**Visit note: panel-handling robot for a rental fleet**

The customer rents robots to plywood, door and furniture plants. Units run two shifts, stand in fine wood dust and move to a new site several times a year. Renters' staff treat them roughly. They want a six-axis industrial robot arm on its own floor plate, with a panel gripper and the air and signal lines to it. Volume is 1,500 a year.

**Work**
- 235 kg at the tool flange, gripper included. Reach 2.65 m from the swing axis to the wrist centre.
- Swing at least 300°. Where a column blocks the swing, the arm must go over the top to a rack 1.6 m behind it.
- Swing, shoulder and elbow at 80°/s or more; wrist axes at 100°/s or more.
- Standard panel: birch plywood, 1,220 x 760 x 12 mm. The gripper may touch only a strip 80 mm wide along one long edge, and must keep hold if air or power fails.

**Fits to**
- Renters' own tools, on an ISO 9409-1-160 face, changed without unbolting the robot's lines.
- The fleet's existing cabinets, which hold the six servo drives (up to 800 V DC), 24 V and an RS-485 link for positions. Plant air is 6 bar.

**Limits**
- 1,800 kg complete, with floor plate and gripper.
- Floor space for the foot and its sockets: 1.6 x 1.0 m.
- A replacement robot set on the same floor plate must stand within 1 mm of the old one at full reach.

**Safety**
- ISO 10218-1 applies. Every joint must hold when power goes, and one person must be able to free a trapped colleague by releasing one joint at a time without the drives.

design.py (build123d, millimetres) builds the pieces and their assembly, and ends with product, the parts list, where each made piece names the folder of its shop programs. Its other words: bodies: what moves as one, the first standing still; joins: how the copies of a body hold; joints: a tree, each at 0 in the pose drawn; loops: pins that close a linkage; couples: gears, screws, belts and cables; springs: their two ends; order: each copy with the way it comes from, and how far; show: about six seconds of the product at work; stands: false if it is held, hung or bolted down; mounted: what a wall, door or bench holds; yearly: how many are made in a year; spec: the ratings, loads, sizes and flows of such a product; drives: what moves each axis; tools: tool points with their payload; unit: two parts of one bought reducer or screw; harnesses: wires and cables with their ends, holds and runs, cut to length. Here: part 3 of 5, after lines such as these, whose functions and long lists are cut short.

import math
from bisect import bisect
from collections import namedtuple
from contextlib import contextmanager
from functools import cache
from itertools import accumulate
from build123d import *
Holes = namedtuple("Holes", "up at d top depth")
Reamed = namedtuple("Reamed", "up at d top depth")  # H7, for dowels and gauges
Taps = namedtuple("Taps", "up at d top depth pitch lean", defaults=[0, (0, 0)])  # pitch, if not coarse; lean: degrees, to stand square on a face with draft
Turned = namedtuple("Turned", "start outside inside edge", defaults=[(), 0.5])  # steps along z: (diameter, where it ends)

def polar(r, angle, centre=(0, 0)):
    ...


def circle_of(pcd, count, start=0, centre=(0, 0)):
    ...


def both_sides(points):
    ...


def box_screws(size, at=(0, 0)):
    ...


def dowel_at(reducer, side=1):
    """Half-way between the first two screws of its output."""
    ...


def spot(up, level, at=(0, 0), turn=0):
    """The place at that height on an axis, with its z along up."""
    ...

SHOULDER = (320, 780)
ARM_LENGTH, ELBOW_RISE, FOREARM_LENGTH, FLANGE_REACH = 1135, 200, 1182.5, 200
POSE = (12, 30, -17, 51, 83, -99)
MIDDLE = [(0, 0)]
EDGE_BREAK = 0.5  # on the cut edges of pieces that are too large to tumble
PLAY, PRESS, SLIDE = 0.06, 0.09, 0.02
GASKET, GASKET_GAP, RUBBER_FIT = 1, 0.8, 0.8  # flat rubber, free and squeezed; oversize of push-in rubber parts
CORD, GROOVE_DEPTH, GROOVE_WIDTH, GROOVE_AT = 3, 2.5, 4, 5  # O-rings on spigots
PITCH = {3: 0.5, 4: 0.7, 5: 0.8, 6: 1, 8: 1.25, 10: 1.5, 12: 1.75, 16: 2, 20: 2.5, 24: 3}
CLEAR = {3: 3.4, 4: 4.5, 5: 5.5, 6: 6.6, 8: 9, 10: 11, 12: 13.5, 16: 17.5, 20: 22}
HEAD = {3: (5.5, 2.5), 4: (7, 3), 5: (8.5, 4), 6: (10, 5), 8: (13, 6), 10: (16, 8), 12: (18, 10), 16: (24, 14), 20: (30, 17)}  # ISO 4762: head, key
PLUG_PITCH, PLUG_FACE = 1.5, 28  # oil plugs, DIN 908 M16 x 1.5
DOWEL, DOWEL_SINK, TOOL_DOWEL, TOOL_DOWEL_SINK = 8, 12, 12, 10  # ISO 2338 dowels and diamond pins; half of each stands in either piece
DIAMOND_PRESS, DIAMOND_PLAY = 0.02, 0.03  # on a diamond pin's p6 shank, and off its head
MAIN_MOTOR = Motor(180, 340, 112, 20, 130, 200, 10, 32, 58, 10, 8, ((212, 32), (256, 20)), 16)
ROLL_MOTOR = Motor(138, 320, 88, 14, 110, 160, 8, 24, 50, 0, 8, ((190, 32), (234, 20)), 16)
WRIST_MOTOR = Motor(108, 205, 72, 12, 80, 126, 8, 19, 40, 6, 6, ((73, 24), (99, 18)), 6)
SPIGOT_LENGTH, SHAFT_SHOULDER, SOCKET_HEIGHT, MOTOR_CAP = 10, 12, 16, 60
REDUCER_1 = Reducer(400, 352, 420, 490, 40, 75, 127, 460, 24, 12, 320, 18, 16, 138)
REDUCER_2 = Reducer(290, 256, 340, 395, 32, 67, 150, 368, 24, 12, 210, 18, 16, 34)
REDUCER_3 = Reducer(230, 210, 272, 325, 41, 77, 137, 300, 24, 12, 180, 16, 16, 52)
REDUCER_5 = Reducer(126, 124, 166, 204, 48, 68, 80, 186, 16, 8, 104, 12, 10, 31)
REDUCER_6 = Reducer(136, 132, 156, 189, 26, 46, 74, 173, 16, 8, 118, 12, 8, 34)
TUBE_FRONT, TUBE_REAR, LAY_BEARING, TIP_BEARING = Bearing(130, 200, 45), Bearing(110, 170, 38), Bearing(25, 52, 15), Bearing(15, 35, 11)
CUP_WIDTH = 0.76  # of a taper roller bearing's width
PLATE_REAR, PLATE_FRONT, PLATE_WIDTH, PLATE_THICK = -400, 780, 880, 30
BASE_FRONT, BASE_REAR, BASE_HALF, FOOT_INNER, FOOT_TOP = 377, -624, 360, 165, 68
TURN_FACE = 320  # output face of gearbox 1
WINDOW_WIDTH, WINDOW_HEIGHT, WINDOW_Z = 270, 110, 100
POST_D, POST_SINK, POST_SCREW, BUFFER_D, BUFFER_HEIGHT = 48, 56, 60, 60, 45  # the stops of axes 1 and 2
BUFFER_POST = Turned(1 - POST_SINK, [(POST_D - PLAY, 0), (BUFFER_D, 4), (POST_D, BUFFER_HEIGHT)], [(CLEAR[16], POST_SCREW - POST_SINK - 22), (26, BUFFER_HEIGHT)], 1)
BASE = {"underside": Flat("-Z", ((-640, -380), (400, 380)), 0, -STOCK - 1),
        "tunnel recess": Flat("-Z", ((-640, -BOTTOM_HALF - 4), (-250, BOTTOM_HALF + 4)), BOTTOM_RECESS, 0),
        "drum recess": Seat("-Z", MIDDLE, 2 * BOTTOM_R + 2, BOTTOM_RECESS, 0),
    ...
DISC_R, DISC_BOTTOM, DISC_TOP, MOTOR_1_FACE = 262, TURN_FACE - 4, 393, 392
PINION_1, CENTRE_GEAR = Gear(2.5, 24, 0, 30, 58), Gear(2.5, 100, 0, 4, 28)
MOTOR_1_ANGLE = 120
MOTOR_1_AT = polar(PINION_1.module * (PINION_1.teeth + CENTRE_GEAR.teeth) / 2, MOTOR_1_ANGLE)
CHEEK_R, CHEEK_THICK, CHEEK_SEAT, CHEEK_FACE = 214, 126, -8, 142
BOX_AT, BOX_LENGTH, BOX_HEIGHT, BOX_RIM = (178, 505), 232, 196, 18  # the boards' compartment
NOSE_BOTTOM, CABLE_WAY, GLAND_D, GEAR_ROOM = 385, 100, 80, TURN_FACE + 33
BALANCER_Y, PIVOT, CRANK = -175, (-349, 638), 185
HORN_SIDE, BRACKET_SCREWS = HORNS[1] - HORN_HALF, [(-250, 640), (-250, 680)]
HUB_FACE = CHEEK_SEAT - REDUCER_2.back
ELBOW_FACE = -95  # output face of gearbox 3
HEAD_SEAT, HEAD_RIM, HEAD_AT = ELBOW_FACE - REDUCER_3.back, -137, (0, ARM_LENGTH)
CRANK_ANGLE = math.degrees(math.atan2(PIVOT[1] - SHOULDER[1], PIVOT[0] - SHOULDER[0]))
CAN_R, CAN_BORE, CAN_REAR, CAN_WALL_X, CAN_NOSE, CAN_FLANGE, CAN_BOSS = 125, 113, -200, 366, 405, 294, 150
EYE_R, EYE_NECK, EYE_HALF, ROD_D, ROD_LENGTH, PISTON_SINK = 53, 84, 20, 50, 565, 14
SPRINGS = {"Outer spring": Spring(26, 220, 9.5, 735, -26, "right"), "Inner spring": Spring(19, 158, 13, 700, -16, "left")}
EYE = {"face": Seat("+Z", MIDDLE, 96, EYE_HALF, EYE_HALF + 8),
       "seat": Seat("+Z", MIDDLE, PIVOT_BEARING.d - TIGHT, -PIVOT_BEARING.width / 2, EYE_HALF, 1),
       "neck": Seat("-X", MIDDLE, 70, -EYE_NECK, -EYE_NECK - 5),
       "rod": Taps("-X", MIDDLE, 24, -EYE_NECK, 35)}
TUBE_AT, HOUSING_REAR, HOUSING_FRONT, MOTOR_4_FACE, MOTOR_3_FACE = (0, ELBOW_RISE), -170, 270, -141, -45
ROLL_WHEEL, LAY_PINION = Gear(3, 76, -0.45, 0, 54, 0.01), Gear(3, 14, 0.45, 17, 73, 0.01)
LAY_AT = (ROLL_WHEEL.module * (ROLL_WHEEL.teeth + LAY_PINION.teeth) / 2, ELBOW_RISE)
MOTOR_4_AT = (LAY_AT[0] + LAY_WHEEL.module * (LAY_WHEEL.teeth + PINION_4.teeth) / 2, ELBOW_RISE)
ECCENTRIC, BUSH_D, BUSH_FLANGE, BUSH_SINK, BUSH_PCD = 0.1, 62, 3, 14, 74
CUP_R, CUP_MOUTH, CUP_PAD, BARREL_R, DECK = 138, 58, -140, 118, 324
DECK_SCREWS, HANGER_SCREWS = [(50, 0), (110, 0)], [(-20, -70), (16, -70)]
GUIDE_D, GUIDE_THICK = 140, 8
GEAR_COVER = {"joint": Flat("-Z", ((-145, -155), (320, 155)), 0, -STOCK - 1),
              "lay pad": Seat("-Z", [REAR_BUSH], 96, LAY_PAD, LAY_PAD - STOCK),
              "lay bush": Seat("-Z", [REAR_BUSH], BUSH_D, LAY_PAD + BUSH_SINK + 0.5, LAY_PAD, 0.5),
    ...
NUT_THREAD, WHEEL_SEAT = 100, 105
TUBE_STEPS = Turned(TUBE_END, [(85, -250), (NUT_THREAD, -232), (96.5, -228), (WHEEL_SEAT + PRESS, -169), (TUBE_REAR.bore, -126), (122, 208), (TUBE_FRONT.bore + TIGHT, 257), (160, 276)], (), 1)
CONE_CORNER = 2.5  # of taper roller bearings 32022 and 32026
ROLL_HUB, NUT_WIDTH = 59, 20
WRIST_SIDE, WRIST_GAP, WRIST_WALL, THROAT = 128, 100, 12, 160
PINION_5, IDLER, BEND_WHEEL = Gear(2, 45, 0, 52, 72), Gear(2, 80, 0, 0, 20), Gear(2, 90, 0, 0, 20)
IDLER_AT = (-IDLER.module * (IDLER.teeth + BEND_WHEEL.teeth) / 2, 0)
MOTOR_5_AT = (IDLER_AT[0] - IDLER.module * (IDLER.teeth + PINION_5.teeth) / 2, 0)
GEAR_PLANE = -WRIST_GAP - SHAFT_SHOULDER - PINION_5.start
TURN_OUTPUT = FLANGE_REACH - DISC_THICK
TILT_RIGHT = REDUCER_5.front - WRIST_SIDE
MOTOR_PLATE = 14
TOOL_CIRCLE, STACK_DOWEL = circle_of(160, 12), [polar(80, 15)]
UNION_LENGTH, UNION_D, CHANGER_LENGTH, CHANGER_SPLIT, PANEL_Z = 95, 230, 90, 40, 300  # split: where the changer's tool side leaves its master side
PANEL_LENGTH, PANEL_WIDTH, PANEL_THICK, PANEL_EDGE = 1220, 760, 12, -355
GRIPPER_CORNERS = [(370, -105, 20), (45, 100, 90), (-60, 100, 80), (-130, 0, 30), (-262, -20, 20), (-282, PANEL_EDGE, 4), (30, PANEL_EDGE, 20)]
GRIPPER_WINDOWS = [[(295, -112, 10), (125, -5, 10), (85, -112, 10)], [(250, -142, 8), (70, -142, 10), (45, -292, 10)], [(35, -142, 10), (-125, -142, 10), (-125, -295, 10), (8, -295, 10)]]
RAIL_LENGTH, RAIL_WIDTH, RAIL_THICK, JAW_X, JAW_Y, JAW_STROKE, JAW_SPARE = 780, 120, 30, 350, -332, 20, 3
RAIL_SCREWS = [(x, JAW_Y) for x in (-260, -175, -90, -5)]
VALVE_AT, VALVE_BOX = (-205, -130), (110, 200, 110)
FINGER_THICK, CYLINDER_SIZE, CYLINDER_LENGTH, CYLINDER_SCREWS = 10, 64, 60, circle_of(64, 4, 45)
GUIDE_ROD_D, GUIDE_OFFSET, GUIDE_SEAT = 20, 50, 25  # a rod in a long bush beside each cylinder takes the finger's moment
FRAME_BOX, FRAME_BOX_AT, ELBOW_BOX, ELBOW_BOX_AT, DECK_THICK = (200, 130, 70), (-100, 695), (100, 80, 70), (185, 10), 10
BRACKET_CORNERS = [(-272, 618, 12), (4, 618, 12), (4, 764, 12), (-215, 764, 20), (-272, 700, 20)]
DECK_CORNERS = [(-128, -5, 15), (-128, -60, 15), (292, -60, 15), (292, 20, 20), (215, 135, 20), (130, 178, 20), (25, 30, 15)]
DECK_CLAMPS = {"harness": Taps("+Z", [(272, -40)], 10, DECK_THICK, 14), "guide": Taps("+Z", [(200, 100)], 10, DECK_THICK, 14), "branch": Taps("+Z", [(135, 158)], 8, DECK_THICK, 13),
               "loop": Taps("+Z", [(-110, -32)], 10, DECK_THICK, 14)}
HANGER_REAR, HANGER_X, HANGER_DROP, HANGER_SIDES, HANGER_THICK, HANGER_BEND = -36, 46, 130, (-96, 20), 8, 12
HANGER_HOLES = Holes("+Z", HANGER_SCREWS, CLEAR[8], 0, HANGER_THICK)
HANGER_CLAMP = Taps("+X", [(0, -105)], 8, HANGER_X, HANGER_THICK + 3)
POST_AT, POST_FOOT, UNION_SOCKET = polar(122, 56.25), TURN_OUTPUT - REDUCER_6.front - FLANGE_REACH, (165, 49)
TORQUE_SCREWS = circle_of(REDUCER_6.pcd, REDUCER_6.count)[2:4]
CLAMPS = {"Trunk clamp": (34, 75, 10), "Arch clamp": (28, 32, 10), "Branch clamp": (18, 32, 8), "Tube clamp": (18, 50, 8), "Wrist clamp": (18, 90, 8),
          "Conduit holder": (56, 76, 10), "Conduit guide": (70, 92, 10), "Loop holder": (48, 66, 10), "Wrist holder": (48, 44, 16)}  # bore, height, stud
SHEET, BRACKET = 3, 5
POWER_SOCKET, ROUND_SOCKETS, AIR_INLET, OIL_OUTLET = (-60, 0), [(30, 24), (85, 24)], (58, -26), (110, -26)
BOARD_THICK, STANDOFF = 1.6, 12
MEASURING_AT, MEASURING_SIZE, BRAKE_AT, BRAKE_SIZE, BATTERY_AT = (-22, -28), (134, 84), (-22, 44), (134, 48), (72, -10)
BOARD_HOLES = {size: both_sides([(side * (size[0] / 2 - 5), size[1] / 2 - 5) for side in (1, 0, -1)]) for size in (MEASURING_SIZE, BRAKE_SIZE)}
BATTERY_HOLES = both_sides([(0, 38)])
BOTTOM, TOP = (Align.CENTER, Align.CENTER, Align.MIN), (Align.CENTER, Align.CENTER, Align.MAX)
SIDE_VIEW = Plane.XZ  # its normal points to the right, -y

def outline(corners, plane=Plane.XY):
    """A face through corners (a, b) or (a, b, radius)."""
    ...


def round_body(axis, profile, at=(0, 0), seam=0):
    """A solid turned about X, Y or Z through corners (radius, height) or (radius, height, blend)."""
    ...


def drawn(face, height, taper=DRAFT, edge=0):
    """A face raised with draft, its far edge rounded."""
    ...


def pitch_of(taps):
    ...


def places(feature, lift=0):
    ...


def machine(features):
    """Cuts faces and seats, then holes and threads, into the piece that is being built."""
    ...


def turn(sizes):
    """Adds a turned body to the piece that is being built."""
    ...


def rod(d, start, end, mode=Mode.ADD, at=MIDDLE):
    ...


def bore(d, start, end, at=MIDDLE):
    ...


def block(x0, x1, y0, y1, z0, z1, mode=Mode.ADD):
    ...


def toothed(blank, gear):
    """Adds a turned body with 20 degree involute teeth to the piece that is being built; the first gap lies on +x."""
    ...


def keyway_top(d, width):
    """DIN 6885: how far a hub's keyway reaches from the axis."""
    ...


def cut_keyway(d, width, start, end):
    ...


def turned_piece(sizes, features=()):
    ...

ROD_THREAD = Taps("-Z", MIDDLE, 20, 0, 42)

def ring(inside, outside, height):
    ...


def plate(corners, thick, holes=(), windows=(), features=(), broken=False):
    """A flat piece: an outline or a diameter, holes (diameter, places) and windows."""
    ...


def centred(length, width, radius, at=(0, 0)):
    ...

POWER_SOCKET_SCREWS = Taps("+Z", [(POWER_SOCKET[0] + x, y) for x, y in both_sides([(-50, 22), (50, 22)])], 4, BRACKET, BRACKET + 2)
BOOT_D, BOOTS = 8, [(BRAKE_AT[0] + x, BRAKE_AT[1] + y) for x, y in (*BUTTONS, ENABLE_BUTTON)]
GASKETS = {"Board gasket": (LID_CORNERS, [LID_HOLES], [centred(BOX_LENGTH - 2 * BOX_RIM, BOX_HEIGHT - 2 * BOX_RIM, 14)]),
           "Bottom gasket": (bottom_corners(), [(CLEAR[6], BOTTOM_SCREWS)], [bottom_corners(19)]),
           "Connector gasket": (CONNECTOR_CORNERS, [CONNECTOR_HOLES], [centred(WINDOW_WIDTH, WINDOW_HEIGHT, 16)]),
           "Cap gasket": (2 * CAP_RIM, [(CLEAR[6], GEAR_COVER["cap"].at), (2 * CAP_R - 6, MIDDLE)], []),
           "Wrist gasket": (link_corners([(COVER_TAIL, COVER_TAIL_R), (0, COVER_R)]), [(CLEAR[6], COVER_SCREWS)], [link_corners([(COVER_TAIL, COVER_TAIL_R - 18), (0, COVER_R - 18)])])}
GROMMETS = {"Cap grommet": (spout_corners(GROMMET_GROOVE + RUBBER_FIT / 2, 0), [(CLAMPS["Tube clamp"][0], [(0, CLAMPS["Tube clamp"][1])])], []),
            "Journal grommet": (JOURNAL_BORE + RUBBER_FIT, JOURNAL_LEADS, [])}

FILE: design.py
def make_cable_guide():
    with BuildPart() as part:
        with BuildSketch():
            Circle(GUIDE_D / 2)
            Circle(24, mode=Mode.SUBTRACT)
            with PolarLocations(38, 5):
                Circle(7, mode=Mode.SUBTRACT)
            with PolarLocations(58, 5):
                Rectangle(36, 9, mode=Mode.SUBTRACT)
            with Locations(*GEAR_COVER["holder"].at):
                Circle(3, mode=Mode.SUBTRACT)
        extrude(amount=GUIDE_THICK)
    return part.part


def make_guide_holder():
    return plate([(0, -75, 10), (56, -34, 40), (56, 34, 40), (0, 75, 10), (-56, 34, 40), (-56, -34, 40)], SHEET, [(94, MIDDLE), (CLEAR[5], GEAR_COVER["holder"].at)])


def make_box_bracket():
    return plate(BRACKET_CORNERS, BRACKET, [(CLEAR[8], BRACKET_SCREWS), (CLEAR[6], box_screws(FRAME_BOX, FRAME_BOX_AT))])


DECK_HOLES = [*DECK_CLAMPS.values(), Holes("+Z", box_screws(ELBOW_BOX, ELBOW_BOX_AT), CLEAR[6], DECK_THICK, DECK_THICK)]


def make_deck():
    return plate(DECK_CORNERS, DECK_THICK, [(CLEAR[12], DECK_SCREWS)], features=DECK_HOLES, broken=True)


def make_hanger():
    """Its foot hangs under z = 0."""
    t = HANGER_THICK
    section = [(HANGER_REAR, 0), (HANGER_X, 0, HANGER_BEND + t), (HANGER_X, -HANGER_DROP), (HANGER_X - t, -HANGER_DROP), (HANGER_X - t, -t, HANGER_BEND), (HANGER_REAR, -t)]
    with BuildPart() as part:
        extrude(outline(section, SIDE_VIEW.offset(-HANGER_SIDES[1])), HANGER_SIDES[1] - HANGER_SIDES[0])
        machine([HANGER_HOLES, HANGER_CLAMP])
    return part.part


def make_torque_arm():
    corners = [(*polar(r, 56.25 + angle), radius) for r, angle, radius in ((79, -20, 3), (98, -18, 6), (134, -5, 8), (134, 5, 8), (98, 18, 6), (79, 20, 3), (79, 7, 30), (79, -7, 30))]
    return plate(corners, BRACKET, [(CLEAR[8], [*TORQUE_SCREWS, POST_AT])])


def board_piece(size):
    return plate(centred(*size, 2), BOARD_THICK, [(3.2, BOARD_HOLES[size])])


def make_measuring_board():
    return board_piece(MEASURING_SIZE)


def make_brake_board():
    return board_piece(BRAKE_SIZE)


GRIPPER_HOLES = [Holes("+Z", TOOL_CIRCLE[1::2], CLEAR[12], PANEL_THICK, PANEL_THICK), Holes("+Z", RAIL_SCREWS, CLEAR[10], PANEL_THICK, PANEL_THICK), Holes("+Z", box_screws(VALVE_BOX, VALVE_AT), CLEAR[6], PANEL_THICK, PANEL_THICK),
                 Reamed("+Z", STACK_DOWEL, TOOL_DOWEL, PANEL_THICK, PANEL_THICK)]
JAWS, JAW_GUIDES = ([(-x, JAW_Y), (x, JAW_Y)] for x in (JAW_X, JAW_X - GUIDE_OFFSET))
RAIL_Y = PANEL_EDGE - 4
RAIL = {"plate": Taps("-Z", RAIL_SCREWS, 10, 0, 21), "rods": Holes("+Z", JAWS, 22, RAIL_THICK, RAIL_THICK), "bushes": Reamed("+Z", JAW_GUIDES, GUIDE_SEAT, RAIL_THICK, RAIL_THICK),
        "cylinders": Taps("+Z", [(x + a, y + b) for x, y in JAWS for a, b in CYLINDER_SCREWS], 6, RAIL_THICK, 16)}


def make_gripper_plate():
    return plate(GRIPPER_CORNERS, PANEL_THICK, [(80, MIDDLE)], GRIPPER_WINDOWS, GRIPPER_HOLES, broken=True)


def make_gripper_rail():
    with BuildPart() as part:
        block(-RAIL_LENGTH / 2, RAIL_LENGTH / 2, RAIL_Y - RAIL_WIDTH / 2, RAIL_Y + RAIL_WIDTH / 2, 0, RAIL_THICK)
        chamfer(part.edges().filter_by(Plane.XY), EDGE_BREAK)
        machine(RAIL.values())
    return part.part


def make_finger():
    corners = [(-30, -75, 6), (30, -75, 6), (GUIDE_OFFSET + 15, -20, 10), (GUIDE_OFFSET + 15, 18, 10), (-30, 18, 6)]
    return plate(corners, FINGER_THICK, [(CLEAR[10], [(0, 0), (GUIDE_OFFSET, 0)])])


def make_panel():
    with BuildPart() as part:
        block(-PANEL_LENGTH / 2, PANEL_LENGTH / 2, -PANEL_WIDTH, 0, 0, PANEL_THICK)
    return part.part


# ======== Bought parts ========
@cache
def cap_screw(d, length):
    """ISO 4762."""
    head, key = HEAD[d]
    with BuildPart() as part:
        add(round_body("Z", [(d / 2 - 0.1 * d, -length), (d / 2, 0.1 * d - length), (d / 2, 0), (head / 2, 0), (head / 2, 0.9 * d), (0.44 * head, d)]))
        with BuildSketch(Plane.XY.offset(d)):
            RegularPolygon(key / 2, 6, major_radius=False)
        extrude(amount=-0.55 * d, mode=Mode.SUBTRACT)
    return part.part


def make_base_bolt():
    """ISO 4017 M24 x 100."""
    with BuildPart() as part:
        with BuildSketch():
            RegularPolygon(18, 6, major_radius=False)
        extrude(amount=15)
        rod(24, -100, 0)
    return part.part


def make_oil_plug(d, head, length):
    """DIN 908."""
    with BuildPart() as part:
        turn(Turned(-length, [(d, 0), (head, 3)]))
        with BuildSketch(Plane.XY.offset(3)):
            RegularPolygon(d / 4, 6, major_radius=False)
        extrude(amount=-d / 2, mode=Mode.SUBTRACT)
    return part.part


def make_dowel(d, sink):
    return turned_piece(Turned(0, [(d, 2 * sink)], (), d / 10))


def make_diamond_pin(d, sink):
    """A round shank to press in, and a head that bears on two narrow lands, so that it is free along x."""
    with BuildPart() as part:
        turn(Turned(0, [(d + DIAMOND_PRESS, sink), (d - DIAMOND_PLAY, 2 * sink)], (), d / 10))
        with BuildSketch(Plane.XY.offset(sink)):
            Circle(d)
            Polygon(*((side * x * d, side * y * d) for side in (1, -1) for x, y in ((0.08, -0.5), (0.35, 0), (0.08, 0.5))), mode=Mode.SUBTRACT)
        extrude(amount=sink, mode=Mode.SUBTRACT)
    return part.part


def make_pin_screw():
    """ISO 4026 M10 x 45."""
    with BuildPart() as part:
        turn(Turned(-45, [(10, 0)], (), 1))
        with BuildSketch():
            RegularPolygon(2.5, 6, major_radius=False)
        extrude(amount=-6, mode=Mode.SUBTRACT)
    return part.part


def make_core_plug():
    return turned_piece(Turned(-8, [(CLEAR[REDUCER_1.out_screw] + PRESS, 0)], [(15, -1.2)], 0.4))

def make_button_boot():
    """Its neck sits in the cover from z = 0 up, behind a barb."""
    r = BOOT_D / 2
    with BuildPart() as part:
        add(round_body("Z", [(r, -2.5), (r + 3, -1), (r + 3, 0), (r + 0.1, 0), (r + 0.1, SHEET), (r + 0.5, SHEET), (r - 0.5, SHEET + 2)]))
        bore(5, -1.4, SHEET + 2)
    return part.part


def make_lock_nut():
    """With a screw that locks it on the thread."""
    with BuildPart() as part:
        turn(Turned(0, [(130, NUT_WIDTH)], [(NUT_THREAD, NUT_WIDTH)]))
        with PolarLocations(65, 4):
            Box(8, 10, 3 * NUT_WIDTH, mode=Mode.SUBTRACT)
        bore(4, 0, 4, [polar(57, 45)])
    return part.part


def make_lip_seal(inside, outside):
    r, big = inside / 2, outside / 2
    with BuildPart() as part:
        revolve(outline([(r, 3), (r + 2, 1), (r + 4, 9), (big - 3, 9), (big - 3, 0), (big, 0), (big, 12), (r + 1, 12)], Plane.XZ), Axis.Z)
    return part.part


def make_o_ring(spigot):
    with BuildPart() as part:
        Torus(spigot / 2 - GROOVE_DEPTH + CORD / 2, CORD / 2)
    return part.part


def cut_groove(spigot, shoulder):
    add(Pos(0, 0, shoulder - GROOVE_AT - GROOVE_WIDTH / 2) * ring(spigot - 2 * GROOVE_DEPTH, spigot + 1, GROOVE_WIDTH), mode=Mode.SUBTRACT)


def bearing_race(bearing, gap):
    r, step, w = bearing.bore / 2, (bearing.d - bearing.bore) / 2, bearing.width
    return [(r + 0.4 * step + gap, w / 4 - gap), (r + 0.7 * step + gap, w / 4 - gap), (r + 0.7 * step + gap, 3 * w / 4 + gap), (r + 0.4 * step + gap, 3 * w / 4 + gap)]


def make_inner_ring(bearing):
    """With its row of rollers or balls."""
    race = bearing_race(bearing, 0)
    with BuildPart() as part:
        revolve(outline([(bearing.bore / 2, 0), (race[0][0], 0), *race, (race[0][0], bearing.width), (bearing.bore / 2, bearing.width)], Plane.XZ), Axis.Z)
    return part.part


def make_outer_ring(bearing):
    race, w = bearing_race(bearing, 0.04), bearing.width
    with BuildPart() as part:
        revolve(outline([(bearing.d / 2, 0), (race[1][0], 0), (race[1][0], 1), (race[0][0], 1), *race, (race[0][0], w - 1), (race[1][0], w - 1), (race[1][0], w), (bearing.d / 2, w)], Plane.XZ), Axis.Z)
    return part.part


def roller_track(bearing):
    """A cylindrical roller bearing's radii at the inner track and over its rib, and the rib's width."""
    step = (bearing.d - bearing.bore) / 2
    return bearing.bore / 2 + step / 4, bearing.bore / 2 + 0.4 * step, bearing.width / 5


def make_ribbed_ring(bearing):
    """The inner ring of an NJ bearing, its one rib on z = 0; it slides into the rollers with its other end."""
    track, rib, width = roller_track(bearing)
    with BuildPart() as part:
        turn(Turned(0, [(2 * rib, width), (2 * track, bearing.width)]))
        bore(bearing.bore, 0, bearing.width)
    return part.part


def make_roller_ring(bearing):
    """The outer ring of an NJ bearing, which keeps the rollers."""
    track, _, width = roller_track(bearing)
    with BuildPart() as part:
        rod(bearing.d, 0, bearing.width)
        bore(2 * track + 0.04, 0, bearing.width)
        for face, rollers in ((0, width + 0.04), (bearing.width, bearing.width - width)):
            bore(bearing.bore + 0.6 * (bearing.d - bearing.bore), face, rollers)
    return part.part


def taper_race(bearing, z):
    """The radius of the cup's track at z; the cup's back lies on z = 0, the cone's at the bearing's width."""
    return bearing.bore / 2 + (bearing.d - bearing.bore) / 2 * (0.6 + 0.28 * z / (CUP_WIDTH * bearing.width))


def make_cone(bearing):
    """With its rollers."""
    r, step, end = bearing.bore / 2, (bearing.d - bearing.bore) / 2, CUP_WIDTH * bearing.width
    corners = [(r, 0), (r + 0.3 * step, 0), (r + 0.3 * step, 2), *((taper_race(bearing, z) - 0.04, z) for z in (2, end)), (r + 0.5 * step, end + 4), (r + 0.5 * step, bearing.width), (r, bearing.width, CONE_CORNER)]
    with BuildPart() as part:
        revolve(outline(corners, Plane.XZ), Axis.Z)
    return part.part


def make_cup(bearing):
    end = CUP_WIDTH * bearing.width
    with BuildPart() as part:
        revolve(outline([(bearing.d / 2, 0), *((taper_race(bearing, z), z) for z in (0, end)), (bearing.d / 2, end)], Plane.XZ), Axis.Z)
    return part.part


def motor_stack(motor):
    """Where stator, rear bearing, brake and resolver begin and end behind the flange face."""
    cap = motor.length - MOTOR_CAP
    return {"stator": (motor.flange + 10, cap - 22), "bearing": (cap - 18, cap - 2), "brake": (cap + 2, cap + 32), "resolver": (cap + 36, cap + 52)}


def shaft_key(d, width, start, end):
    block(0, keyway_top(d, width) - 0.3, -width / 2, width / 2, start, end)


def make_motor_case(motor):
    """Flange on z = 0, shaft toward -z, sockets on +x."""
    half, cap, stack = motor.size / 2, motor.length - MOTOR_CAP, motor_stack(motor)
    notch = motor.pcd / math.sqrt(8) - HEAD[motor.screw][0] / 2 - 2.5
    with BuildPart() as part:
        with BuildSketch():
            Rectangle(motor.size, motor.size)
            Circle(motor.corner, mode=Mode.INTERSECT)
        extrude(amount=cap)
        with BuildSketch(Plane.XY.offset(motor.flange)):
            with GridLocations(2 * notch + 60, 2 * notch + 60, 2, 2):
                RectangleRounded(60, 60, 8)
        extrude(amount=cap, mode=Mode.SUBTRACT)
        with BuildSketch(Plane.XY.offset(motor.flange + 12)):
            with PolarLocations(half, 4):
                with GridLocations(1, notch / 2, 1, 4):
                    Rectangle(5, notch / 6)
        extrude(amount=motor.sockets[0][0] - motor.flange - 12 - 0.7 * motor.sockets[0][1], mode=Mode.SUBTRACT)
        add(round_body("Z", [(half - 1, cap), (half - 4, motor.length, 16), (10, motor.length)]))
        turn(Turned(-SPIGOT_LENGTH, [(motor.spigot - 0.04, 0)], (), 1))
        cut_groove(motor.spigot, 0)
        add([round_body("X", [(d / 2, half - 2), (d / 2, half + motor.socket_height)], (0, at)) for at, d in motor.sockets])
        bore(CLEAR[motor.screw], 0, motor.flange, circle_of(motor.pcd, 4, 45))
        bore(motor.shaft + 8.2, -SPIGOT_LENGTH, stack["resolver"][1] + 2)
        bore(2 * motor.shaft + 16, 0, stack["bearing"][1])
        bore(motor.size - 16, *stack["stator"])
        bore(motor.size - 24, stack["brake"][0], stack["brake"][1])
        bore(52, stack["brake"][1], stack["resolver"][1])
    return part.part


def make_motor_stator(motor):
    start, end = motor_stack(motor)["stator"]
    return turned_piece(Turned(start, [(motor.size - 26, start + 18), (motor.size - 16, end - 18), (motor.size - 26, end)], [(motor.size / 2 + 2, end)], 2))


def make_motor_rotor(motor):
    stack = motor_stack(motor)
    start, end = stack["stator"]
    with BuildPart() as part:
        turn(Turned(-motor.reach, [(motor.shaft, -SHAFT_SHOULDER), (motor.shaft + 8 - PLAY, 16.05), (motor.shaft + 16, start + 18), (motor.size / 2, end - 18),
                                   (motor.shaft + 16, stack["bearing"][0] - 0.05), (motor.shaft + 8 - PLAY, stack["brake"][1]), (24, stack["resolver"][1])]))
        if motor.key:
            shaft_key(motor.shaft, motor.key, 2 - motor.reach, -SHAFT_SHOULDER - 2)
        bore(motor.end_screw, -motor.reach, 22 - motor.reach)
    return part.part


def make_motor_bearing(motor):
    return ring(motor.shaft + 8, 2 * motor.shaft + 16, 16)


def make_motor_brake(motor):
    start, end = motor_stack(motor)["brake"]
    return turned_piece(Turned(start, [(motor.size - 24, end - 11), (motor.size - 36, end - 5), (motor.size - 26, end)], [(motor.shaft + 8.2, end)]))


def make_motor_resolver(motor):
    start, end = motor_stack(motor)["resolver"]
    return turned_piece(Turned(start, [(52, end)], [(25, end)]))


def reducer_sizes(reducer):
    """Thickness of the output flange; outside diameter and width of the two main bearings."""
    return (10 if reducer.length > 100 else 5), min(reducer.core + 36, reducer.body - 12), reducer.length // 6


def seal_level(reducer):
    """The O-ring lies on the spigot that enters the link: reducer 5 goes in output first."""
    return GROOVE_AT - reducer.front if reducer is REDUCER_5 else -reducer.back - GROOVE_AT


DRAIN_BOSS, DRAIN_DROP = polar(192, 155), 14  # under gearbox 1's case
SPIRAL_RADII, SPIRAL_ANGLES = (170, 130), (220, 1030)  # the harness lies round axis 1 like a clock spring, from the base to a clamp under the carrier
SPIRAL_CLAMP = Taps("-Z", [polar(SPIRAL_RADII[1], SPIRAL_ANGLES[1])], 10, -REDUCER_1.length, 14)
PLUGS_6 = [Rot(0, 0, angle + 180 / REDUCER_6.count) * spot("+X", REDUCER_6.flange / 2 - 1, (0, -(REDUCER_6.front + REDUCER_6.back) / 2)) for angle in (90, 270)]


def make_reducer_case(reducer):
    """Output face on z = 0, body toward -z."""
    lip, race, _ = reducer_sizes(reducer)
    pilot, rear = -reducer.back - 20, 2 - reducer.length
    tail = [(reducer.body - 16 if lip > 5 else reducer.body - 8, pilot)] if rear < pilot - 2 else []
    with BuildPart() as part:
        turn(Turned(rear, [*tail, (reducer.body - PLAY, -reducer.back), (reducer.flange, -reducer.front), (reducer.body - PLAY, -lip - 2)], [(race, -lip - 2)], 0.8))
        bore(CLEAR[reducer.screw], -reducer.back, -reducer.front, circle_of(reducer.pcd, reducer.count))
        cut_groove(reducer.body, seal_level(reducer) + GROOVE_AT)
        if reducer is REDUCER_1:
            rod(26, rear - DRAIN_DROP - 11, rear, at=[DRAIN_BOSS])
        if reducer is REDUCER_6:
            with Locations(*PLUGS_6):
                Cylinder(8, 3, align=BOTTOM, mode=Mode.SUBTRACT)
                Cylinder(5, 24, align=TOP, mode=Mode.SUBTRACT)
            face = -reducer.length - MOTOR_PLATE
            turn(Turned(face, [(reducer.body - 8, rear + 1)], [(WRIST_MOTOR.spigot, -reducer.length - 0.5), (race, rear + 1)]))
            bore(WRIST_MOTOR.screw, face, -reducer.length, circle_of(WRIST_MOTOR.pcd, 4, 45))
    return part.part


def make_main_bearing(reducer):
    _, race, width = reducer_sizes(reducer)
    return ring(reducer.core + PLAY, race, width)


def make_reducer_carrier(reducer):
    """With its two cycloid discs between the main bearings."""
    lip, race, width = reducer_sizes(reducer)
    rear, front = 2 - reducer.length + width + 0.05, -lip - 2 - width - 0.05
    middle, holes = (rear + front) / 2, circle_of(reducer.out_pcd, reducer.out_count)
    with BuildPart() as part:
        turn(Turned(-reducer.length, [(reducer.core, rear), (race - 1, middle - 1), (reducer.core, middle + 1), (race - 1, front), (reducer.core, -lip), (reducer.carrier - PLAY, 0)]))
        bore(reducer.bore, -reducer.length, 0 if reducer in (REDUCER_1, REDUCER_3) else -12)
        bore(DOWEL, -DOWEL_SINK - 1, 0, [dowel_at(reducer)])
        if reducer in (REDUCER_1, REDUCER_5):
            bore(CLEAR[reducer.out_screw], -reducer.length, 0, holes)
            bore(reducer.bore + 10, -50, -35)
        else:
            bore(reducer.out_screw, -2 * reducer.out_screw, 0, holes)
        if reducer is REDUCER_1:
            turn(Turned(-reducer.length, [(reducer.bore + 4, 12 - reducer.length)], [(CABLE_WAY, 12 - reducer.length)]))
            machine([SPIRAL_CLAMP])
        if reducer is REDUCER_5:
            bore(17, -reducer.length, 16 - reducer.length, holes)
    return part.part


def make_centre_gear():
    with BuildPart() as part:
        toothed(Turned(-70, [(REDUCER_1.bore - PLAY, -49.95), (REDUCER_1.bore + 9, -35.05), (REDUCER_1.bore - PLAY, CENTRE_GEAR.start), (255, CENTRE_GEAR.end)], [(112, CENTRE_GEAR.end)]), CENTRE_GEAR)
    return part.part


def make_input_gear(motor, length):
    """Sits on the motor's shaft; its screw's head lies 10 beyond the shaft's end."""
    seat, hub = motor.reach - SHAFT_SHOULDER, 50 if motor is MAIN_MOTOR else 32
    with BuildPart() as part:
        turn(Turned(0, [(hub, seat + 6), (32 if motor is MAIN_MOTOR else 22, length)], [(motor.shaft, seat + 1), (CLEAR[motor.end_screw], seat + 10), (HEAD[motor.end_screw][0] + 2, length)]))
        cut_keyway(motor.shaft, motor.key, 0, seat + 1)
    return part.part


def make_input_shaft():
    end = -REDUCER_5.length - 18
    with BuildPart() as part:
        turn(Turned(end, [(WRIST_MOTOR.shaft, end + 14), (REDUCER_5.bore - PLAY, -49.95), (REDUCER_5.bore + 9, -35.05), (REDUCER_5.bore - PLAY, -14)]))
        shaft_key(WRIST_MOTOR.shaft, WRIST_MOTOR.key, end + 1, end + 14)
        bore(6, end, end + 22)
    return part.part


def make_buffer():
    return turned_piece(Turned(BUFFER_POST.outside[1][1], [(BUFFER_D, BUFFER_HEIGHT)], [(POST_D - RUBBER_FIT, BUFFER_HEIGHT)], 1))


def make_damper(d, height, stud):
    with BuildPart() as part:
        add(round_body("Z", [(stud / 2, -1.5 * stud), (stud / 2, 0), (d / 2, 0), (0.42 * d, height, d / 8), (2, height)]))
    return part.part


def make_cap(head, height):
    with BuildPart() as part:
        add(round_body("Z", [(11, -16), (12 + RUBBER_FIT / 2, -13), (12 + RUBBER_FIT / 2, 0), (head / 2, 0), (0.42 * head, height, head / 9), (2, height)]))
    return part.part


def make_power_socket():
    """Bulkhead housing on z = 0, insert through the plate."""
    with BuildPart() as part:
        extrude(outline(centred(112, 58, 4)), 4)
        extrude(outline(centred(90, 54, 6)), 32)
        extrude(outline(centred(82, 46, 4), Plane.XY.offset(18)), 14, mode=Mode.SUBTRACT)
        extrude(outline(centred(82, 48, 4)), -24)
        bore(CLEAR[4], 0, 4, [(x - POWER_SOCKET[0], y) for x, y in POWER_SOCKET_SCREWS.at])
        bore(3, 10, 18, [(9 * i - 31.5, 9 * j - 13.5) for i in range(8) for j in range(4)])
    return part.part


def make_round_socket():
    return turned_piece(Turned(-24, [(27, -4), (36, 0), (25, 22)], [(21, -10)]))


def make_coupling():
    return turned_piece(Turned(-34, [(12, -24), (17, -8), (34, 0), (25, 22)], [(5, 22)]))


def make_clamp(bundle, height, stud):
    """Two screwed shells on a hexagon post; the cables run along x."""
    r, wall, half = bundle / 2, (11 if bundle > 40 else 6), (18 if bundle > 40 else 11)
    with BuildPart() as part:
        with BuildSketch():
            RegularPolygon(0.8 * stud, 6, major_radius=False)
        extrude(amount=height - r - 1)
        rod(stud, -stud, 0)
        shell = [(-half, height + r, wall / 2), (half, height + r, wall / 2), (half, height + r + wall, 2), (-half, height + r + wall, 2)]
        revolve(outline(shell, SIDE_VIEW), Axis((0, 0, height), (1, 0, 0)))
        with Locations(*[(0, side * (r + wall + 3), height) for side in (1, -1)]):
            Box(14, 14, 8)
        rod(7, height, height + 8, at=both_sides([(0, r + wall + 5)]))
    return part.part


def make_gland():
    with BuildPart() as part:
        add(round_body("Z", [(GLAND_D / 2 - 2, -38), ((GLAND_D + RUBBER_FIT) / 2, -35), ((GLAND_D + RUBBER_FIT) / 2, 0), (GLAND_D / 2 + 5, 0), (GLAND_D / 2 + 4, 6, 3), (10, 6)]))
        r = CLAMPS["Arch clamp"][0] / 2
        add(round_body("Z", [(r + 18, -38), (r, -14), (r, 0), (r + 4, 6)]), mode=Mode.SUBTRACT)
    return part.part


def make_enclosure(size, sockets=()):
    """A box with a screwed lid, tapped from below. sockets: (side, place, diameter)."""
    length, width, height = size
    with BuildPart() as part:
        extrude(outline(centred(length, width, 9)), height - 15)
        extrude(outline(centred(length - 2, width - 2, 8)), height - 13)
        add(drawn(outline(centred(length, width, 9), Plane.XY.offset(height - 14)), 14, 2, 4))
        bore(9, height - 4, height, box_screws((length + 8, width + 8)))
        rod(7, height - 4, height - 1, at=box_screws((length + 8, width + 8)))
        bore(6, 0, 14, box_screws(size))
        for side, at, d in sockets:
            with Locations(box_socket(size, side, at)):
                Cylinder(d / 2, SOCKET_HEIGHT, align=TOP)
    return part.part


def box_socket(size, side, at):
    return spot(side, int(side[0] + "1") * (size["XY".index(side[1])] / 2 + SOCKET_HEIGHT), at)


FRAME_SOCKETS = [("+Y", (-42, 28), 48), ("+Y", (35, 44), 16), ("+Y", (70, 44), 16)]
ELBOW_SOCKETS = [("-Y", (0, 30), 48), ("-X", (0, 30), 48)]
VALVE_SOCKETS = [("-Y", (-25, 40), 16), ("-Y", (-25, 75), 16), ("+Y", (-30, 40), 14)]


def make_socket_nut():
    with BuildPart() as part:
        with BuildSketch():
            RegularPolygon(16, 6, major_radius=False)
            Circle(12.5, mode=Mode.SUBTRACT)
        extrude(amount=5)
    return part.part


def make_battery():
    with BuildPart() as part:
        extrude(outline(centred(30, 86, 4)), BOARD_THICK)
        extrude(outline(centred(30, 62, 4)), 30)
        bore(3.2, 0, BOARD_THICK, BATTERY_HOLES)
    return part.part


def make_flanged_unit(length, waist, holes, threads, dowel):
    """A unit between two ISO 9409-1-160 faces: a spigot and sunk screws on one, a recess and threads on the other."""
    with BuildPart() as part:
        turn(Turned(-5, [(100 - PLAY, 0), *waist, (200, length)], (), 1))
        bore(100, length - 8, length)
        bore(CLEAR[12], 0, 14, holes)
        bore(20, 14, length, holes)
        bore(12, length - 26, length, threads)
        bore(TOOL_DOWEL, 0, TOOL_DOWEL_SINK + 2, dowel)
        bore(TOOL_DOWEL, length - TOOL_DOWEL_SINK - 2, length, STACK_DOWEL)
    return part.part


def make_union_rotor():
    return make_flanged_unit(UNION_LENGTH, [(200, 30), (186, 70)], TOOL_CIRCLE[1::2], TOOL_CIRCLE[::2], TOOL_CIRCLE[:1])


def make_changer_master():
    """Its screws end here, under the tool side."""
    with BuildPart() as part:
        turn(Turned(-5, [(100 - PLAY, 0), (200, 8), (216, CHANGER_SPLIT - 2), (204, CHANGER_SPLIT)], (), 1))
        bore(100, CHANGER_SPLIT - 10, CHANGER_SPLIT)
        bore(CLEAR[12], 0, 14, TOOL_CIRCLE[::2])
        bore(20, 14, CHANGER_SPLIT, TOOL_CIRCLE[::2])
        bore(TOOL_DOWEL, 0, TOOL_DOWEL_SINK + 2, STACK_DOWEL)
    return part.part


def make_changer_tool_side():
    """Drawn where it stands on the master side; its outer face is a full ISO 9409-1-160 face."""
    with BuildPart() as part:
        turn(Turned(CHANGER_SPLIT - 8, [(100, CHANGER_SPLIT), (204, CHANGER_SPLIT + 2), (216, 82), (200, CHANGER_LENGTH)], (), 1))
        bore(100, CHANGER_LENGTH - 8, CHANGER_LENGTH)
        bore(12, CHANGER_LENGTH - 26, CHANGER_LENGTH, TOOL_CIRCLE[1:])
        bore(TOOL_DOWEL, CHANGER_LENGTH - TOOL_DOWEL_SINK - 2, CHANGER_LENGTH, TOOL_CIRCLE[:1])
    return part.part


def make_union_stator():
    """Its post stands on the torque arm; its socket points along +x."""
    with BuildPart() as part:
        turn(Turned(20, [(UNION_D, 78)], [(201, 30.05), (186 + PLAY, 69.95), (201, 78)], 1))
        rod(22, POST_FOOT + BRACKET, 60, at=[POST_AT])
        bore(8, POST_FOOT + BRACKET, POST_FOOT + 25, [POST_AT])
        add(round_body("X", [(24, 108), (24, UNION_SOCKET[0])], (0, UNION_SOCKET[1])))
    return part.part


def make_cylinder():
    with BuildPart() as part:
        extrude(outline(centred(CYLINDER_SIZE, CYLINDER_SIZE, 8)), CYLINDER_LENGTH)
        bore(50, 12, 12 + 16 + JAW_STROKE)
        extrude(outline(centred(14.1, 14.1, 2)), 12, mode=Mode.SUBTRACT)
        bore(CLEAR[6], 0, CYLINDER_LENGTH, CYLINDER_SCREWS)
    return part.part


def make_cylinder_rod():
    end = -RAIL_THICK - PANEL_THICK
    with BuildPart() as part:
        extrude(outline(centred(14, 14, 2), Plane.XY.offset(end)), 12 + JAW_STROKE - end)
        rod(49.9, 12 + JAW_STROKE - JAW_SPARE, 28 + JAW_STROKE - JAW_SPARE)
        bore(10, end, end + 24)
    return part.part


# ======== Where the links stand ========
ON_BASE = Pos(0, 0, PLATE_THICK) * Rot(0, 0, -90)
ON_FRAME = ON_BASE * Rot(0, 0, POSE[0])
ON_ARM = ON_FRAME * Pos(SHOULDER[0], 0, SHOULDER[1]) * Rot(0, POSE[1], 0)
ON_ELBOW = ON_ARM * Pos(0, 0, ARM_LENGTH) * Rot(0, POSE[2], 0)
ON_WRIST = ON_ELBOW * Pos(FOREARM_LENGTH, 0, ELBOW_RISE) * Rot(POSE[3], 0, 0)
ON_TUBE = ON_WRIST * spot("+X", -FOREARM_LENGTH)
ON_TILT = ON_WRIST * Rot(0, POSE[4], 0)
ON_TOOL = ON_TILT * spot("+X", FLANGE_REACH, turn=POSE[5])
PIN = polar(CRANK, CRANK_ANGLE - POSE[1], SHOULDER)
EYE_X = math.dist(PIN, PIVOT)
ON_BALANCER = ON_FRAME * Pos(PIVOT[0], BALANCER_Y, PIVOT[1]) * Rot(0, -math.degrees(math.atan2(PIN[1] - PIVOT[1], PIN[0] - PIVOT[0])), 0)
PISTON_X = EYE_X - EYE_NECK - ROD_LENGTH
SPRING_ROOM = CAN_WALL_X - PISTON_X
OVER = Rot(180, 0, 0)


def point(frame, x=0, y=0, z=0):
    return [round(v, 4) for v in (frame * Pos(x, y, z)).position]


def way(frame, x=0, y=0, z=1):
    return [round(v, 7) for v in (frame * Pos(x, y, z)).position - frame.position]


def up(distance):
    return Pos(0, 0, distance)


# ======== The pieces ========
WHITE, DARK = "#e9ebec paint", "#3a3438 paint"
IRON, LIGHT_CAST, GEAR_STEEL, STEEL, PLATE_STEEL, ALUMINIUM = "ductile iron", "aluminium A356", "case-hardening steel 16MnCr5", "steel C45", "mild steel S235", "aluminium 6061-T6"
PIECES = {name: {"folder": name.lower().replace(" ", "_"), "material": material, "finish": finish} for material, finish, names in (
    (IRON, WHITE, ["Base", "Frame", "Lower arm", "Elbow housing", "Forearm tube", "Wrist housing", "Tilt body", "Balancer housing", "Rod eye", "Pivot block"]),
    (LIGHT_CAST, WHITE, ["Gear cover", "Wrist cover", "Tilt cap", "Cable cap"]),
    (GEAR_STEEL, "steel", ["Swing pinion", "Roll pinion", "Lay wheel", "Layshaft", "Roll wheel", "Bend pinion", "Idler", "Bend wheel"]),
    (STEEL, "steel", ["Guide sleeve", "Cable tube", "Piston", "Eye spacer", "Idler axle", "Journal", "Preload ring", "Lay bush"]),
    ("alloy steel 42CrMo4", "steel", ["Piston rod", "Rear shaft", "Front shaft", "Tool disc", "Buffer post", "Finger guide"]),
    ("alloy steel 42CrMo4", WHITE, ["Stop pin"]),
    ("rubber NBR", "black rubber", [*GASKETS, *GROMMETS]),
    ("phosphor bronze", "bronze", ["Guide bush", "Finger bush"]),
    ("spring steel", "blackened steel", SPRINGS),
    (PLATE_STEEL, WHITE, ["Connector plate", "Board cover", "Hub cover", "End plate", "Bottom plate"]),
    (PLATE_STEEL, "zinc steel", ["Guide holder", "Torque arm"]),
    (PLATE_STEEL, DARK, ["Box bracket", "Deck", "Hanger", "Finger"]),
    (PLATE_STEEL, "#a3948a paint", ["Floor plate"]),
    ("acetal (POM)", "black plastic", ["Cable guide", "Button guard"]),
    ("FR4", "green plastic", ["Measuring board", "Brake board"]),
    (ALUMINIUM, "aluminium", ["Gripper column"]),
    (ALUMINIUM, "#54484e paint", ["Gripper plate", "Gripper rail"])) for name in names}
PIECES["Panel"] = {"bought": f"birch plywood sheet {PANEL_LENGTH} x {PANEL_WIDTH} x {PANEL_THICK}", "material": "plywood", "finish": "maple", "prop": True}
PLACES, HOLDS, JOINS, STEPS = {}, {}, [], [[]]


def thread(d, start, end, at=MIDDLE, male=False, pitch=None):
    return [{"male": male, "d": d, "pitch": pitch or PITCH[d], "from": [x, y, start], "to": [x, y, end]} for x, y in at]


def tapped(features):
    return [{"male": False, "d": f.d, "pitch": pitch_of(f), "from": point(at), "to": point(at, z=-f.depth)} for f in features if isinstance(f, Taps) for at in places(f)]


def buy(name, what, finish="steel", grams=None, material="steel", threads=None):
    PIECES[name] = {"bought": what, "finish": finish, "material": material, **({"grams": grams} if grams else {}), **({"threads": threads} if threads else {})}


PIECES["Rod eye"]["threads"] = tapped(EYE.values())
PIECES["Piston rod"]["threads"] = thread(24, ROD_LENGTH + 6, ROD_LENGTH + 30, male=True) + tapped([ROD_THREAD])
PIECES["Forearm tube"]["threads"] = thread(NUT_THREAD, TUBE_STEPS.outside[0][1], TUBE_STEPS.outside[1][1], male=True, pitch=2)
PIECES.update({"Base bolt": {"bought": "ISO4017 M24x100"}, "Base washer": {"bought": "ISO7089 M24"}, "Standoff": {"bought": f"STANDOFF M3x{STANDOFF}"}, "Dowel": {"bought": "ISO2338 8x24"},
               "Tool dowel": {"bought": "ISO2338 12x20"}, "Pin screw": {"bought": "ISO4026 M10x45"}, "Tube O-ring": {"bought": "ORING 95x3"}})
buy("Diamond pin", f"ground dowel pin with diamond head {DOWEL} p6 x {2 * DOWEL_SINK}")
buy("Tool diamond pin", f"ground dowel pin with diamond head {TOOL_DOWEL} p6 x {2 * TOOL_DOWEL_SINK}")
MOTORS = {"Main": (MAIN_MOTOR, "45 Nm stall 3100 rpm 18 A", 27000), "Roll": (ROLL_MOTOR, "30 Nm 1500 rpm 7.5 A", 19000), "Wrist": (WRIST_MOTOR, "11 Nm 3300 rpm 6 A", 8000)}
for size, (motor, rating, grams) in MOTORS.items():
    for item, share, finish in (("case", 0.2, WHITE), ("stator", 0.43, "copper"), ("rotor", 0.24, "steel"), ("bearing", 0.015, "steel"), ("brake", 0.09, "blackened steel"), ("resolver", 0.01, "brass")):
        buy(f"{size} motor {item}", f"AC servo motor {motor.size} frame {rating} with 24 V brake and 4 kHz resolver", finish, round(share * grams),
            threads=thread(motor.end_screw, -motor.reach, 22 - motor.reach) if item == "rotor" else None)
    buy(f"{size} motor O-ring", PIECES[f"{size} motor case"]["bought"], "black rubber", material="rubber NBR")
REDUCERS = {1: (REDUCER_1, "hollow cycloidal reducer 4900 Nm", 37, 92000), 2: (REDUCER_2, "cycloidal reducer 7000 Nm", 201, 83000), 3: (REDUCER_3, "cycloidal reducer 4900 Nm", 192, 56000),
            5: (REDUCER_5, "cycloidal reducer 1350 Nm", 81, 14000), 6: (REDUCER_6, "cycloidal reducer 780 Nm", 101, 10500)}
for axis, (reducer, kind, ratio, grams) in REDUCERS.items():
    face, end = -reducer.length - MOTOR_PLATE, -reducer.length - 18
    ports = [{"male": False, "d": 10, "pitch": 1, "from": point(at), "to": point(at, z=-12)} for at in PLUGS_6]
    for item, share, finish, threads in (
            ("case", 0.33, WHITE, thread(8, face, face + MOTOR_PLATE - 0.5, circle_of(WRIST_MOTOR.pcd, 4, 45)) + ports if axis == 6 else None),
            ("carrier", 0.54 if axis == 1 else 0.6, "blackened steel", thread(reducer.out_screw, 0, -2 * reducer.out_screw, circle_of(reducer.out_pcd, reducer.out_count)) if axis in (2, 3, 6) else tapped([SPIRAL_CLAMP] * (axis == 1))),
            ("bearing", 0.03, "steel", None), ("input", 0.07 if axis == 1 else 0.01, "steel", thread(6, end, end + 22) if axis == 5 else None)):
        buy(f"Reducer {axis} {item}", f"{kind} {ratio}:1", finish, round(share * grams), threads=threads)
    buy(f"Reducer {axis} O-ring", f"{kind} {ratio}:1", "black rubber", material="rubber NBR")
for name, kind in (("Tube front bearing", "taper roller bearing 32026 130x200x45"), ("Tube rear bearing", "taper roller bearing 32022 110x170x38"), ("Lay bearing", "roller bearing NJ205 25x52x15"), ("Tip bearing", "roller bearing NJ202 15x35x11"),
                   ("Idler bearing", "ball bearing 6205 25x52x15"), ("Tilt bearing", "sealed ball bearing 61918 C3 90x125x18"), ("Pivot bearing", "sealed spherical roller bearing BS2-2208 40x80x28")):
    buy(name + " inner", kind)
    buy(name + " outer", kind)
buy("Front seal", "radial shaft seal 160x200x12", "black rubber", material="rubber NBR")
buy("Rear seal", "radial shaft seal 85x110x12", "black rubber", material="rubber NBR")
buy("Rod wiper", "metal-cased rod wiper 50x60x7/10", "black rubber", material="rubber NBR")
buy("Lock nut", "shaft nut KMFE20 M100x2 with locking screw", threads=thread(NUT_THREAD, 0, NUT_WIDTH, pitch=2))
buy("Roll key", "parallel key DIN 6885 A 28x16x56")
buy("Lay key", "parallel key DIN 6885 A 8x7x28")
buy("Shaft washer", "heavy washer 17x50x6")
buy("Pinion washer", "shaft end washer 8.4x40x3")
buy("Tip washer", "shaft end washer 8.4x19x2")
buy("Axle washer", "large washer 10.5x30x2")
buy("Retaining washer", "large washer ISO 7093 5.3x15x1.2")
buy("Button boot", "push-in silicone button boot 8", "black rubber", material="silicone")
buy("Core plug", "cup core plug 17.5", "zinc steel")
buy("Small washer", "shaft end washer 6.4x26x2")
buy("Oil plug", "screw plug DIN 908 M16x1.5 with captive seal", "zinc steel", threads=thread(16, 0, -12, male=True, pitch=PLUG_PITCH))
buy("Small oil plug", "screw plug DIN 908 M10x1 with captive seal", "zinc steel", threads=thread(10, 0, -8, male=True, pitch=1))
buy("Stop buffer", "polyurethane buffer sleeve 60x48x41, 90 Shore A", "black rubber", material="TPU")
buy("Elbow damper", "rubber-metal buffer 64x26 with M12 stud", "black rubber", 160, threads=thread(12, 0, -18, male=True))
buy("Wrist damper", "rubber-metal buffer 60x20 with M8 stud", "black rubber", 70, threads=thread(8, 0, -12, male=True))
for name, (bundle, height, stud) in CLAMPS.items():
    kind, finish = ("two-shell conduit holder", "black plastic") if bundle > 40 else ("rubber-lined cable clamp", "zinc steel")
    buy(name, f"{kind} {bundle} on a {height} mm post, M{stud}", finish, 5 * bundle, threads=thread(stud, 0, -stud, male=True, pitch=PLUG_PITCH if name == "Wrist holder" else None))
buy("Gland", "split cable gland 80, push-in", "black rubber", material="rubber NBR")
for name, kind, size, finish, grams in (("Frame box", "junction box 200x130x70 for air and signals", FRAME_BOX, "#4a3f46 paint", 1500), ("Elbow box", "junction box 100x80x70 for air and signals", ELBOW_BOX, "#6b5560 paint", 700),
                                        ("Valve box", "valve terminal 24 V 2 W, normally open with non-return valve and pressure switch, in an enclosure 200x110x110", VALVE_BOX, "#cdd2dc plastic", 1400)):
    buy(name, kind, finish, grams, "aluminium", thread(6, 0, 14, box_screws(size)))
buy("Air coupling", "bulkhead air coupling M25x1.5 for 8 mm hose", "brass", 110, "brass", thread(25, 0, 22, male=True, pitch=1.5))
buy("Oil coupling", "self-sealing bulkhead oil coupling M25x1.5 for 10 mm hose", "brass", 110, "brass", thread(25, 0, 22, male=True, pitch=1.5))
buy("Base cap", "push-in cap 24, head 48", "black rubber", material="rubber NBR")
buy("Arm cap", "push-in cap 24, head 64", "black rubber", material="rubber NBR")
buy("Power socket", "heavy-duty bulkhead connector 32 poles 830 V 25 A", "dark grey paint", 420, "aluminium")
buy("Round socket", "M23 bulkhead connector", "nickel", 90, "brass", thread(25, 0, 22, male=True, pitch=1.5))
buy("Socket nut", "lock nut M25x1.5", "nickel", None, "brass", thread(25, 0, 5, pitch=1.5))
buy("Battery", "primary lithium battery pack 3.6 V with fuse and blocking diode, in a hard case with two lugs", "blue plastic", 70, "plastic")
buy("Union rotor", "rotary feed-through 200 for air and signals, slip ring", "blackened steel", 5200, "aluminium", thread(12, UNION_LENGTH, UNION_LENGTH - 26, TOOL_CIRCLE[::2]))
buy("Union stator", PIECES["Union rotor"]["bought"], DARK, 2100, "aluminium", thread(8, POST_FOOT + BRACKET, POST_FOOT + 25, [POST_AT]))
buy("Changer master", "tool changer 200, master and tool side, tool face ISO 9409-1-160", "#5c5054 paint", 3300, "aluminium")
buy("Changer tool side", PIECES["Changer master"]["bought"], "#5c5054 paint", 4200, "aluminium", thread(12, CHANGER_LENGTH, CHANGER_LENGTH - 26, TOOL_CIRCLE[1:]))
buy("Cylinder", "compact pneumatic cylinder 50x20, non-rotating, spring return", "aluminium", 480, "aluminium")
buy("Cylinder rod", PIECES["Cylinder"]["bought"], "steel", 190, threads=thread(10, -RAIL_THICK - PANEL_THICK, 24 - RAIL_THICK - PANEL_THICK))


# ======== Assembly, in its order ========
# Screws and the rod's eye get thread locker, the eye's bearing retaining compound, and the reducers' output faces flange sealant; none is listed
def place(piece, body, *where):
    """Sets copies of a piece on a body, and gives their names."""
    known = PLACES.setdefault(piece, [])
    known += [(body, at) for at in where]
    return [f"{piece}-{k + 1}" for k in range(len(known) - len(where), len(known))]


def put(copies, direction, travel):
    STEPS[-1].append({"put": copies, **({"from": direction, "travel": travel} if STEPS[-1] else {})})
    return copies


def fit(piece, body, *where, travel=150, side=1, press=None):
    """Places copies, and brings them in along their own z from that side."""
    copies = put(place(piece, body, *where), way(where[0], z=side), travel)
    JOINS.extend([copy, press, "press"] for copy in copies if press)
    return copies


def radial(at, level):
    """A pin's place beside a pilot, with x along the radius."""
    return Pos(*at, level) * Rot(0, 0, math.degrees(math.atan2(at[1], at[0])))


def screw(d, length, body, where, travel=None):
    name = f"Screw M{d}x{length}"
    PIECES[name] = {"bought": f"ISO4762 M{d}x{length}"}
    return fit(name, body, *where, travel=travel or length + 150)


def screw_into(frame, taps, grip, length, body, travel=None):
    return screw(taps.d, length, body, [frame * at for at in places(taps, grip)], travel)


@contextmanager
def group(name, direction, travel):
    STEPS.append([])
    yield
    steps = STEPS.pop()
    first = not any("put" in step for step in STEPS[-1])
    STEPS[-1] += [{"group": name, "steps": steps}, {"put": ["@" + name], **({} if first else {"from": direction, "travel": travel})}]


def meshed(at, gear, other_at, other):
    """The place turned about its z until its teeth stand in the other gear's gaps."""
    seen, back = (other_at.inverse() * at).position, (at.inverse() * other_at).position
    sense = round(Vector(way(at)).dot(Vector(way(other_at))))
    pitches = math.degrees(math.atan2(seen.Y, seen.X)) * other.teeth / 360 % 1
    return at * Rot(0, 0, math.degrees(math.atan2(back.Y, back.X)) + (sense * pitches - 0.5) * 360 / gear.teeth)


def on_shaft(motor_at):
    return motor_at * up(-SHAFT_SHOULDER) * OVER


def take_motor(size, axis, body, at, gear_at):
    name, motor = f"{size} motor ", MOTORS[size][0]
    parts = [copy for item in ("case", "stator", "brake", "resolver") for copy in place(name + item, body, at)]
    parts += place(name + "bearing", body, at, at * up(motor_stack(motor)["bearing"][0]))
    parts += place(name + "O-ring", body, at * up(-GROOVE_AT))
    put(parts + place(name + "rotor", f"rotor {axis}", gear_at * OVER * up(SHAFT_SHOULDER)), way(at), 100)


def screw_motor(motor, length, body, at, travel=450):
    screw(motor.screw, length, body, [at * Pos(x, y, motor.flange) for x, y in circle_of(motor.pcd, 4, 45)], travel)


def fit_geared_motor(size, axis, body, at, length):
    """A motor that carries its reducer's input gear."""
    motor = MOTORS[size][0]
    with group(f"motor {axis}", way(at), 400):
        take_motor(size, axis, body, at, on_shaft(at))
        fit(f"Reducer {axis} input", f"rotor {axis}", on_shaft(at))
        screw(motor.end_screw, 25, f"rotor {axis}", [on_shaft(at) * up(motor.reach - SHAFT_SHOULDER + 10)])
    screw_motor(motor, length, body, at)


def fit_reducer(axis, at, case_on, carrier_on, angle, input_on=None, side=1):
    name, reducer = f"Reducer {axis} ", REDUCERS[axis][0]
    lip, _, width = reducer_sizes(reducer)
    parts = place(name + "case", case_on, at) + place(name + "bearing", case_on, at * up(2 - reducer.length), at * up(-lip - 2 - width))
    parts += place(name + "carrier", carrier_on, at * Rot(0, 0, angle)) + (place(name + "input", input_on, at) if input_on else [])
    with group(f"reducer {axis}", way(at, z=side), 450):
        put(parts + place(name + "O-ring", case_on, at * up(seal_level(reducer))), way(at), 0)
        if axis < 6:  # reducer 6's motor plate keeps an anvil from its carrier, so its pin is pressed into the tool disc
            fit("Diamond pin" if axis == 5 else "Dowel", carrier_on, at * Rot(0, 0, angle) * radial(dowel_at(reducer), -DOWEL_SINK), travel=30, press=name + "carrier-1")


def fit_bearing(name, at, inner_on, shaft, outer_on, housing, side=1, travel=150):
    inner, outer = put(place(name + " inner", inner_on, at) + place(name + " outer", outer_on, at), way(at, z=side), travel)
    JOINS.extend([copy, seat, "press"] for copy, seat in ((inner, shaft), (outer, housing)) if seat)


def fit_gasket(piece, body, cover):
    """Lays a gasket where it is squeezed under that cover's joint face."""
    fit(piece, body, cover * up(-(GASKET + GASKET_GAP) / 2), travel=200)


def plug(frame, taps, body):
    fit("Oil plug", body, *[frame * at for at in places(taps)], travel=400)


def fit_buffer(frame, taps, body, travel):
    at = frame * places(taps, POST_SINK)[0]
    with group("buffer on " + body, way(at), travel):
        post = fit("Buffer post", body, at)[0]
        fit("Stop buffer", body, at, travel=60, press=post)
    screw(16, POST_SCREW, body, [at * up(BUFFER_POST.inside[0][1])], travel)


def fit_lay_bush(at, frame, taps):
    fit("Lay bush", "elbow", at, travel=200)
    screw_into(frame, taps, BUSH_FLANGE, 12, "elbow")


def fit_tool_dowel(at, level, seat, pin="Tool diamond pin"):
    fit(pin, "flange", ON_TOOL * radial(at, level - TOOL_DOWEL_SINK), travel=30, press=seat)


def turn_in(copies, *moves):
    """Brings copies in by several straight moves, given from their place outward."""
    STEPS[-1].append({"put": copies, "path": list(moves)})


def clamp(hold, piece, body, frame, seat, along, *moves):
    """Screws a clamp into its tapped hole, set so that the cables run along that way of the frame."""
    foot = places(seat)[0] if isinstance(seat, Taps) else seat
    at = frame * Plane(foot.position, along, way(foot)).location
    copies = place(piece, body, at)
    turn_in(copies, *moves) if moves else put(copies, way(at), 200)
    HOLDS[hold] = {"by": copies[0], "at": point(at, z=CLAMPS[piece][1]), "along": way(at, 1, 0, 0)}


def fit_box(piece, body, at, size, grip, length):
    fit(piece, body, at, travel=100)
    screw(6, length, body, [at * Pos(x, y, -grip) * OVER for x, y in box_screws(size)])


GEARBOX_1, GEARBOX_2 = ON_BASE * up(TURN_FACE), ON_FRAME * spot("-Y", HUB_FACE, SHOULDER)
GEARBOX_3, GEARBOX_5, GEARBOX_6 = ON_ARM * spot("+Y", ELBOW_FACE, HEAD_AT), ON_WRIST * spot("+Y", TILT_RIGHT), ON_TILT * spot("+X", TURN_OUTPUT)

MOTOR_AT = {1: ON_FRAME * spot("+Z", MOTOR_1_FACE, MOTOR_1_AT, MOTOR_1_ANGLE + 180), 2: ON_FRAME * spot("+Y", CHEEK_FACE, SHOULDER, 180), 3: ON_ELBOW * spot("+Y", MOTOR_3_FACE, turn=90),
            4: ON_ELBOW * spot("+X", MOTOR_4_FACE, MOTOR_4_AT, 90), 5: ON_WRIST * spot("+Y", -WRIST_GAP, MOTOR_5_AT, 180), 6: GEARBOX_6 * up(-REDUCER_6.length - MOTOR_PLATE) * OVER}
CONNECTORS, BOARDS = ON_BASE * spot("-X", BASE_REAR - GASKET_GAP, (0, WINDOW_Z)), ON_FRAME * spot("-Y", CHEEK_FACE + GASKET_GAP + SHEET, BOX_AT)
LAY = meshed(ON_ELBOW * spot("-X", HOUSING_REAR - BUSH_FLANGE + LAY_BEARING.width, LAY_AT), LAY_PINION, ON_TUBE, ROLL_WHEEL)
CASE = ON_ELBOW * spot("-X", HOUSING_REAR, TUBE_AT)
WHEEL_5, AXLE, ON_JOURNAL = ON_WRIST * spot("-Y", GEAR_PLANE), ON_WRIST * spot("-Y", -WRIST_SIDE, IDLER_AT), ON_TILT * spot("-Y", WRIST_SIDE)
IDLER_5 = meshed(ON_WRIST * spot("-Y", GEAR_PLANE, IDLER_AT), IDLER, WHEEL_5, BEND_WHEEL)
CYLINDERS = [ON_TOOL * Pos(x, y, PANEL_Z + PANEL_THICK + RAIL_THICK) for x, y in JAWS]
ON_DECK, ON_HANGER, ON_UNION = ON_ELBOW * up(DECK), ON_ELBOW * up(CUP_PAD), ON_TILT * spot("+X", FLANGE_REACH)
BOX_1, BOX_2, BOX_3 = ON_FRAME * spot("+Y", HORN_SIDE, FRAME_BOX_AT), ON_DECK * Pos(*ELBOW_BOX_AT, DECK_THICK), ON_TOOL * spot("-Z", PANEL_Z, VALVE_AT)

# Axis 1
fit("Base", "base", ON_BASE)
clamp("base", "Trunk clamp", "base", ON_BASE, BASE["clamp"], (1, 0, 0))
EARTH_SCREW = screw_into(ON_BASE, BASE["earth"], 1, 12, "base")[0]  # a toothed washer under the lug bites through the paint; it is left undrawn
fit_reducer(1, GEARBOX_1, "base", "frame", POSE[0], "centre gear")
screw_into(ON_BASE, BASE["reducer"], REDUCER_1.back - REDUCER_1.front, 60, "base")
fit("Core plug", "frame", ON_FRAME * Pos(*polar(REDUCER_1.out_pcd / 2, MOTOR_1_ANGLE), TURN_FACE - 10), press="Reducer 1 carrier-1")  # shuts the spare hole under the pinion
fit_buffer(ON_BASE, BASE["buffer"], "base", 200)
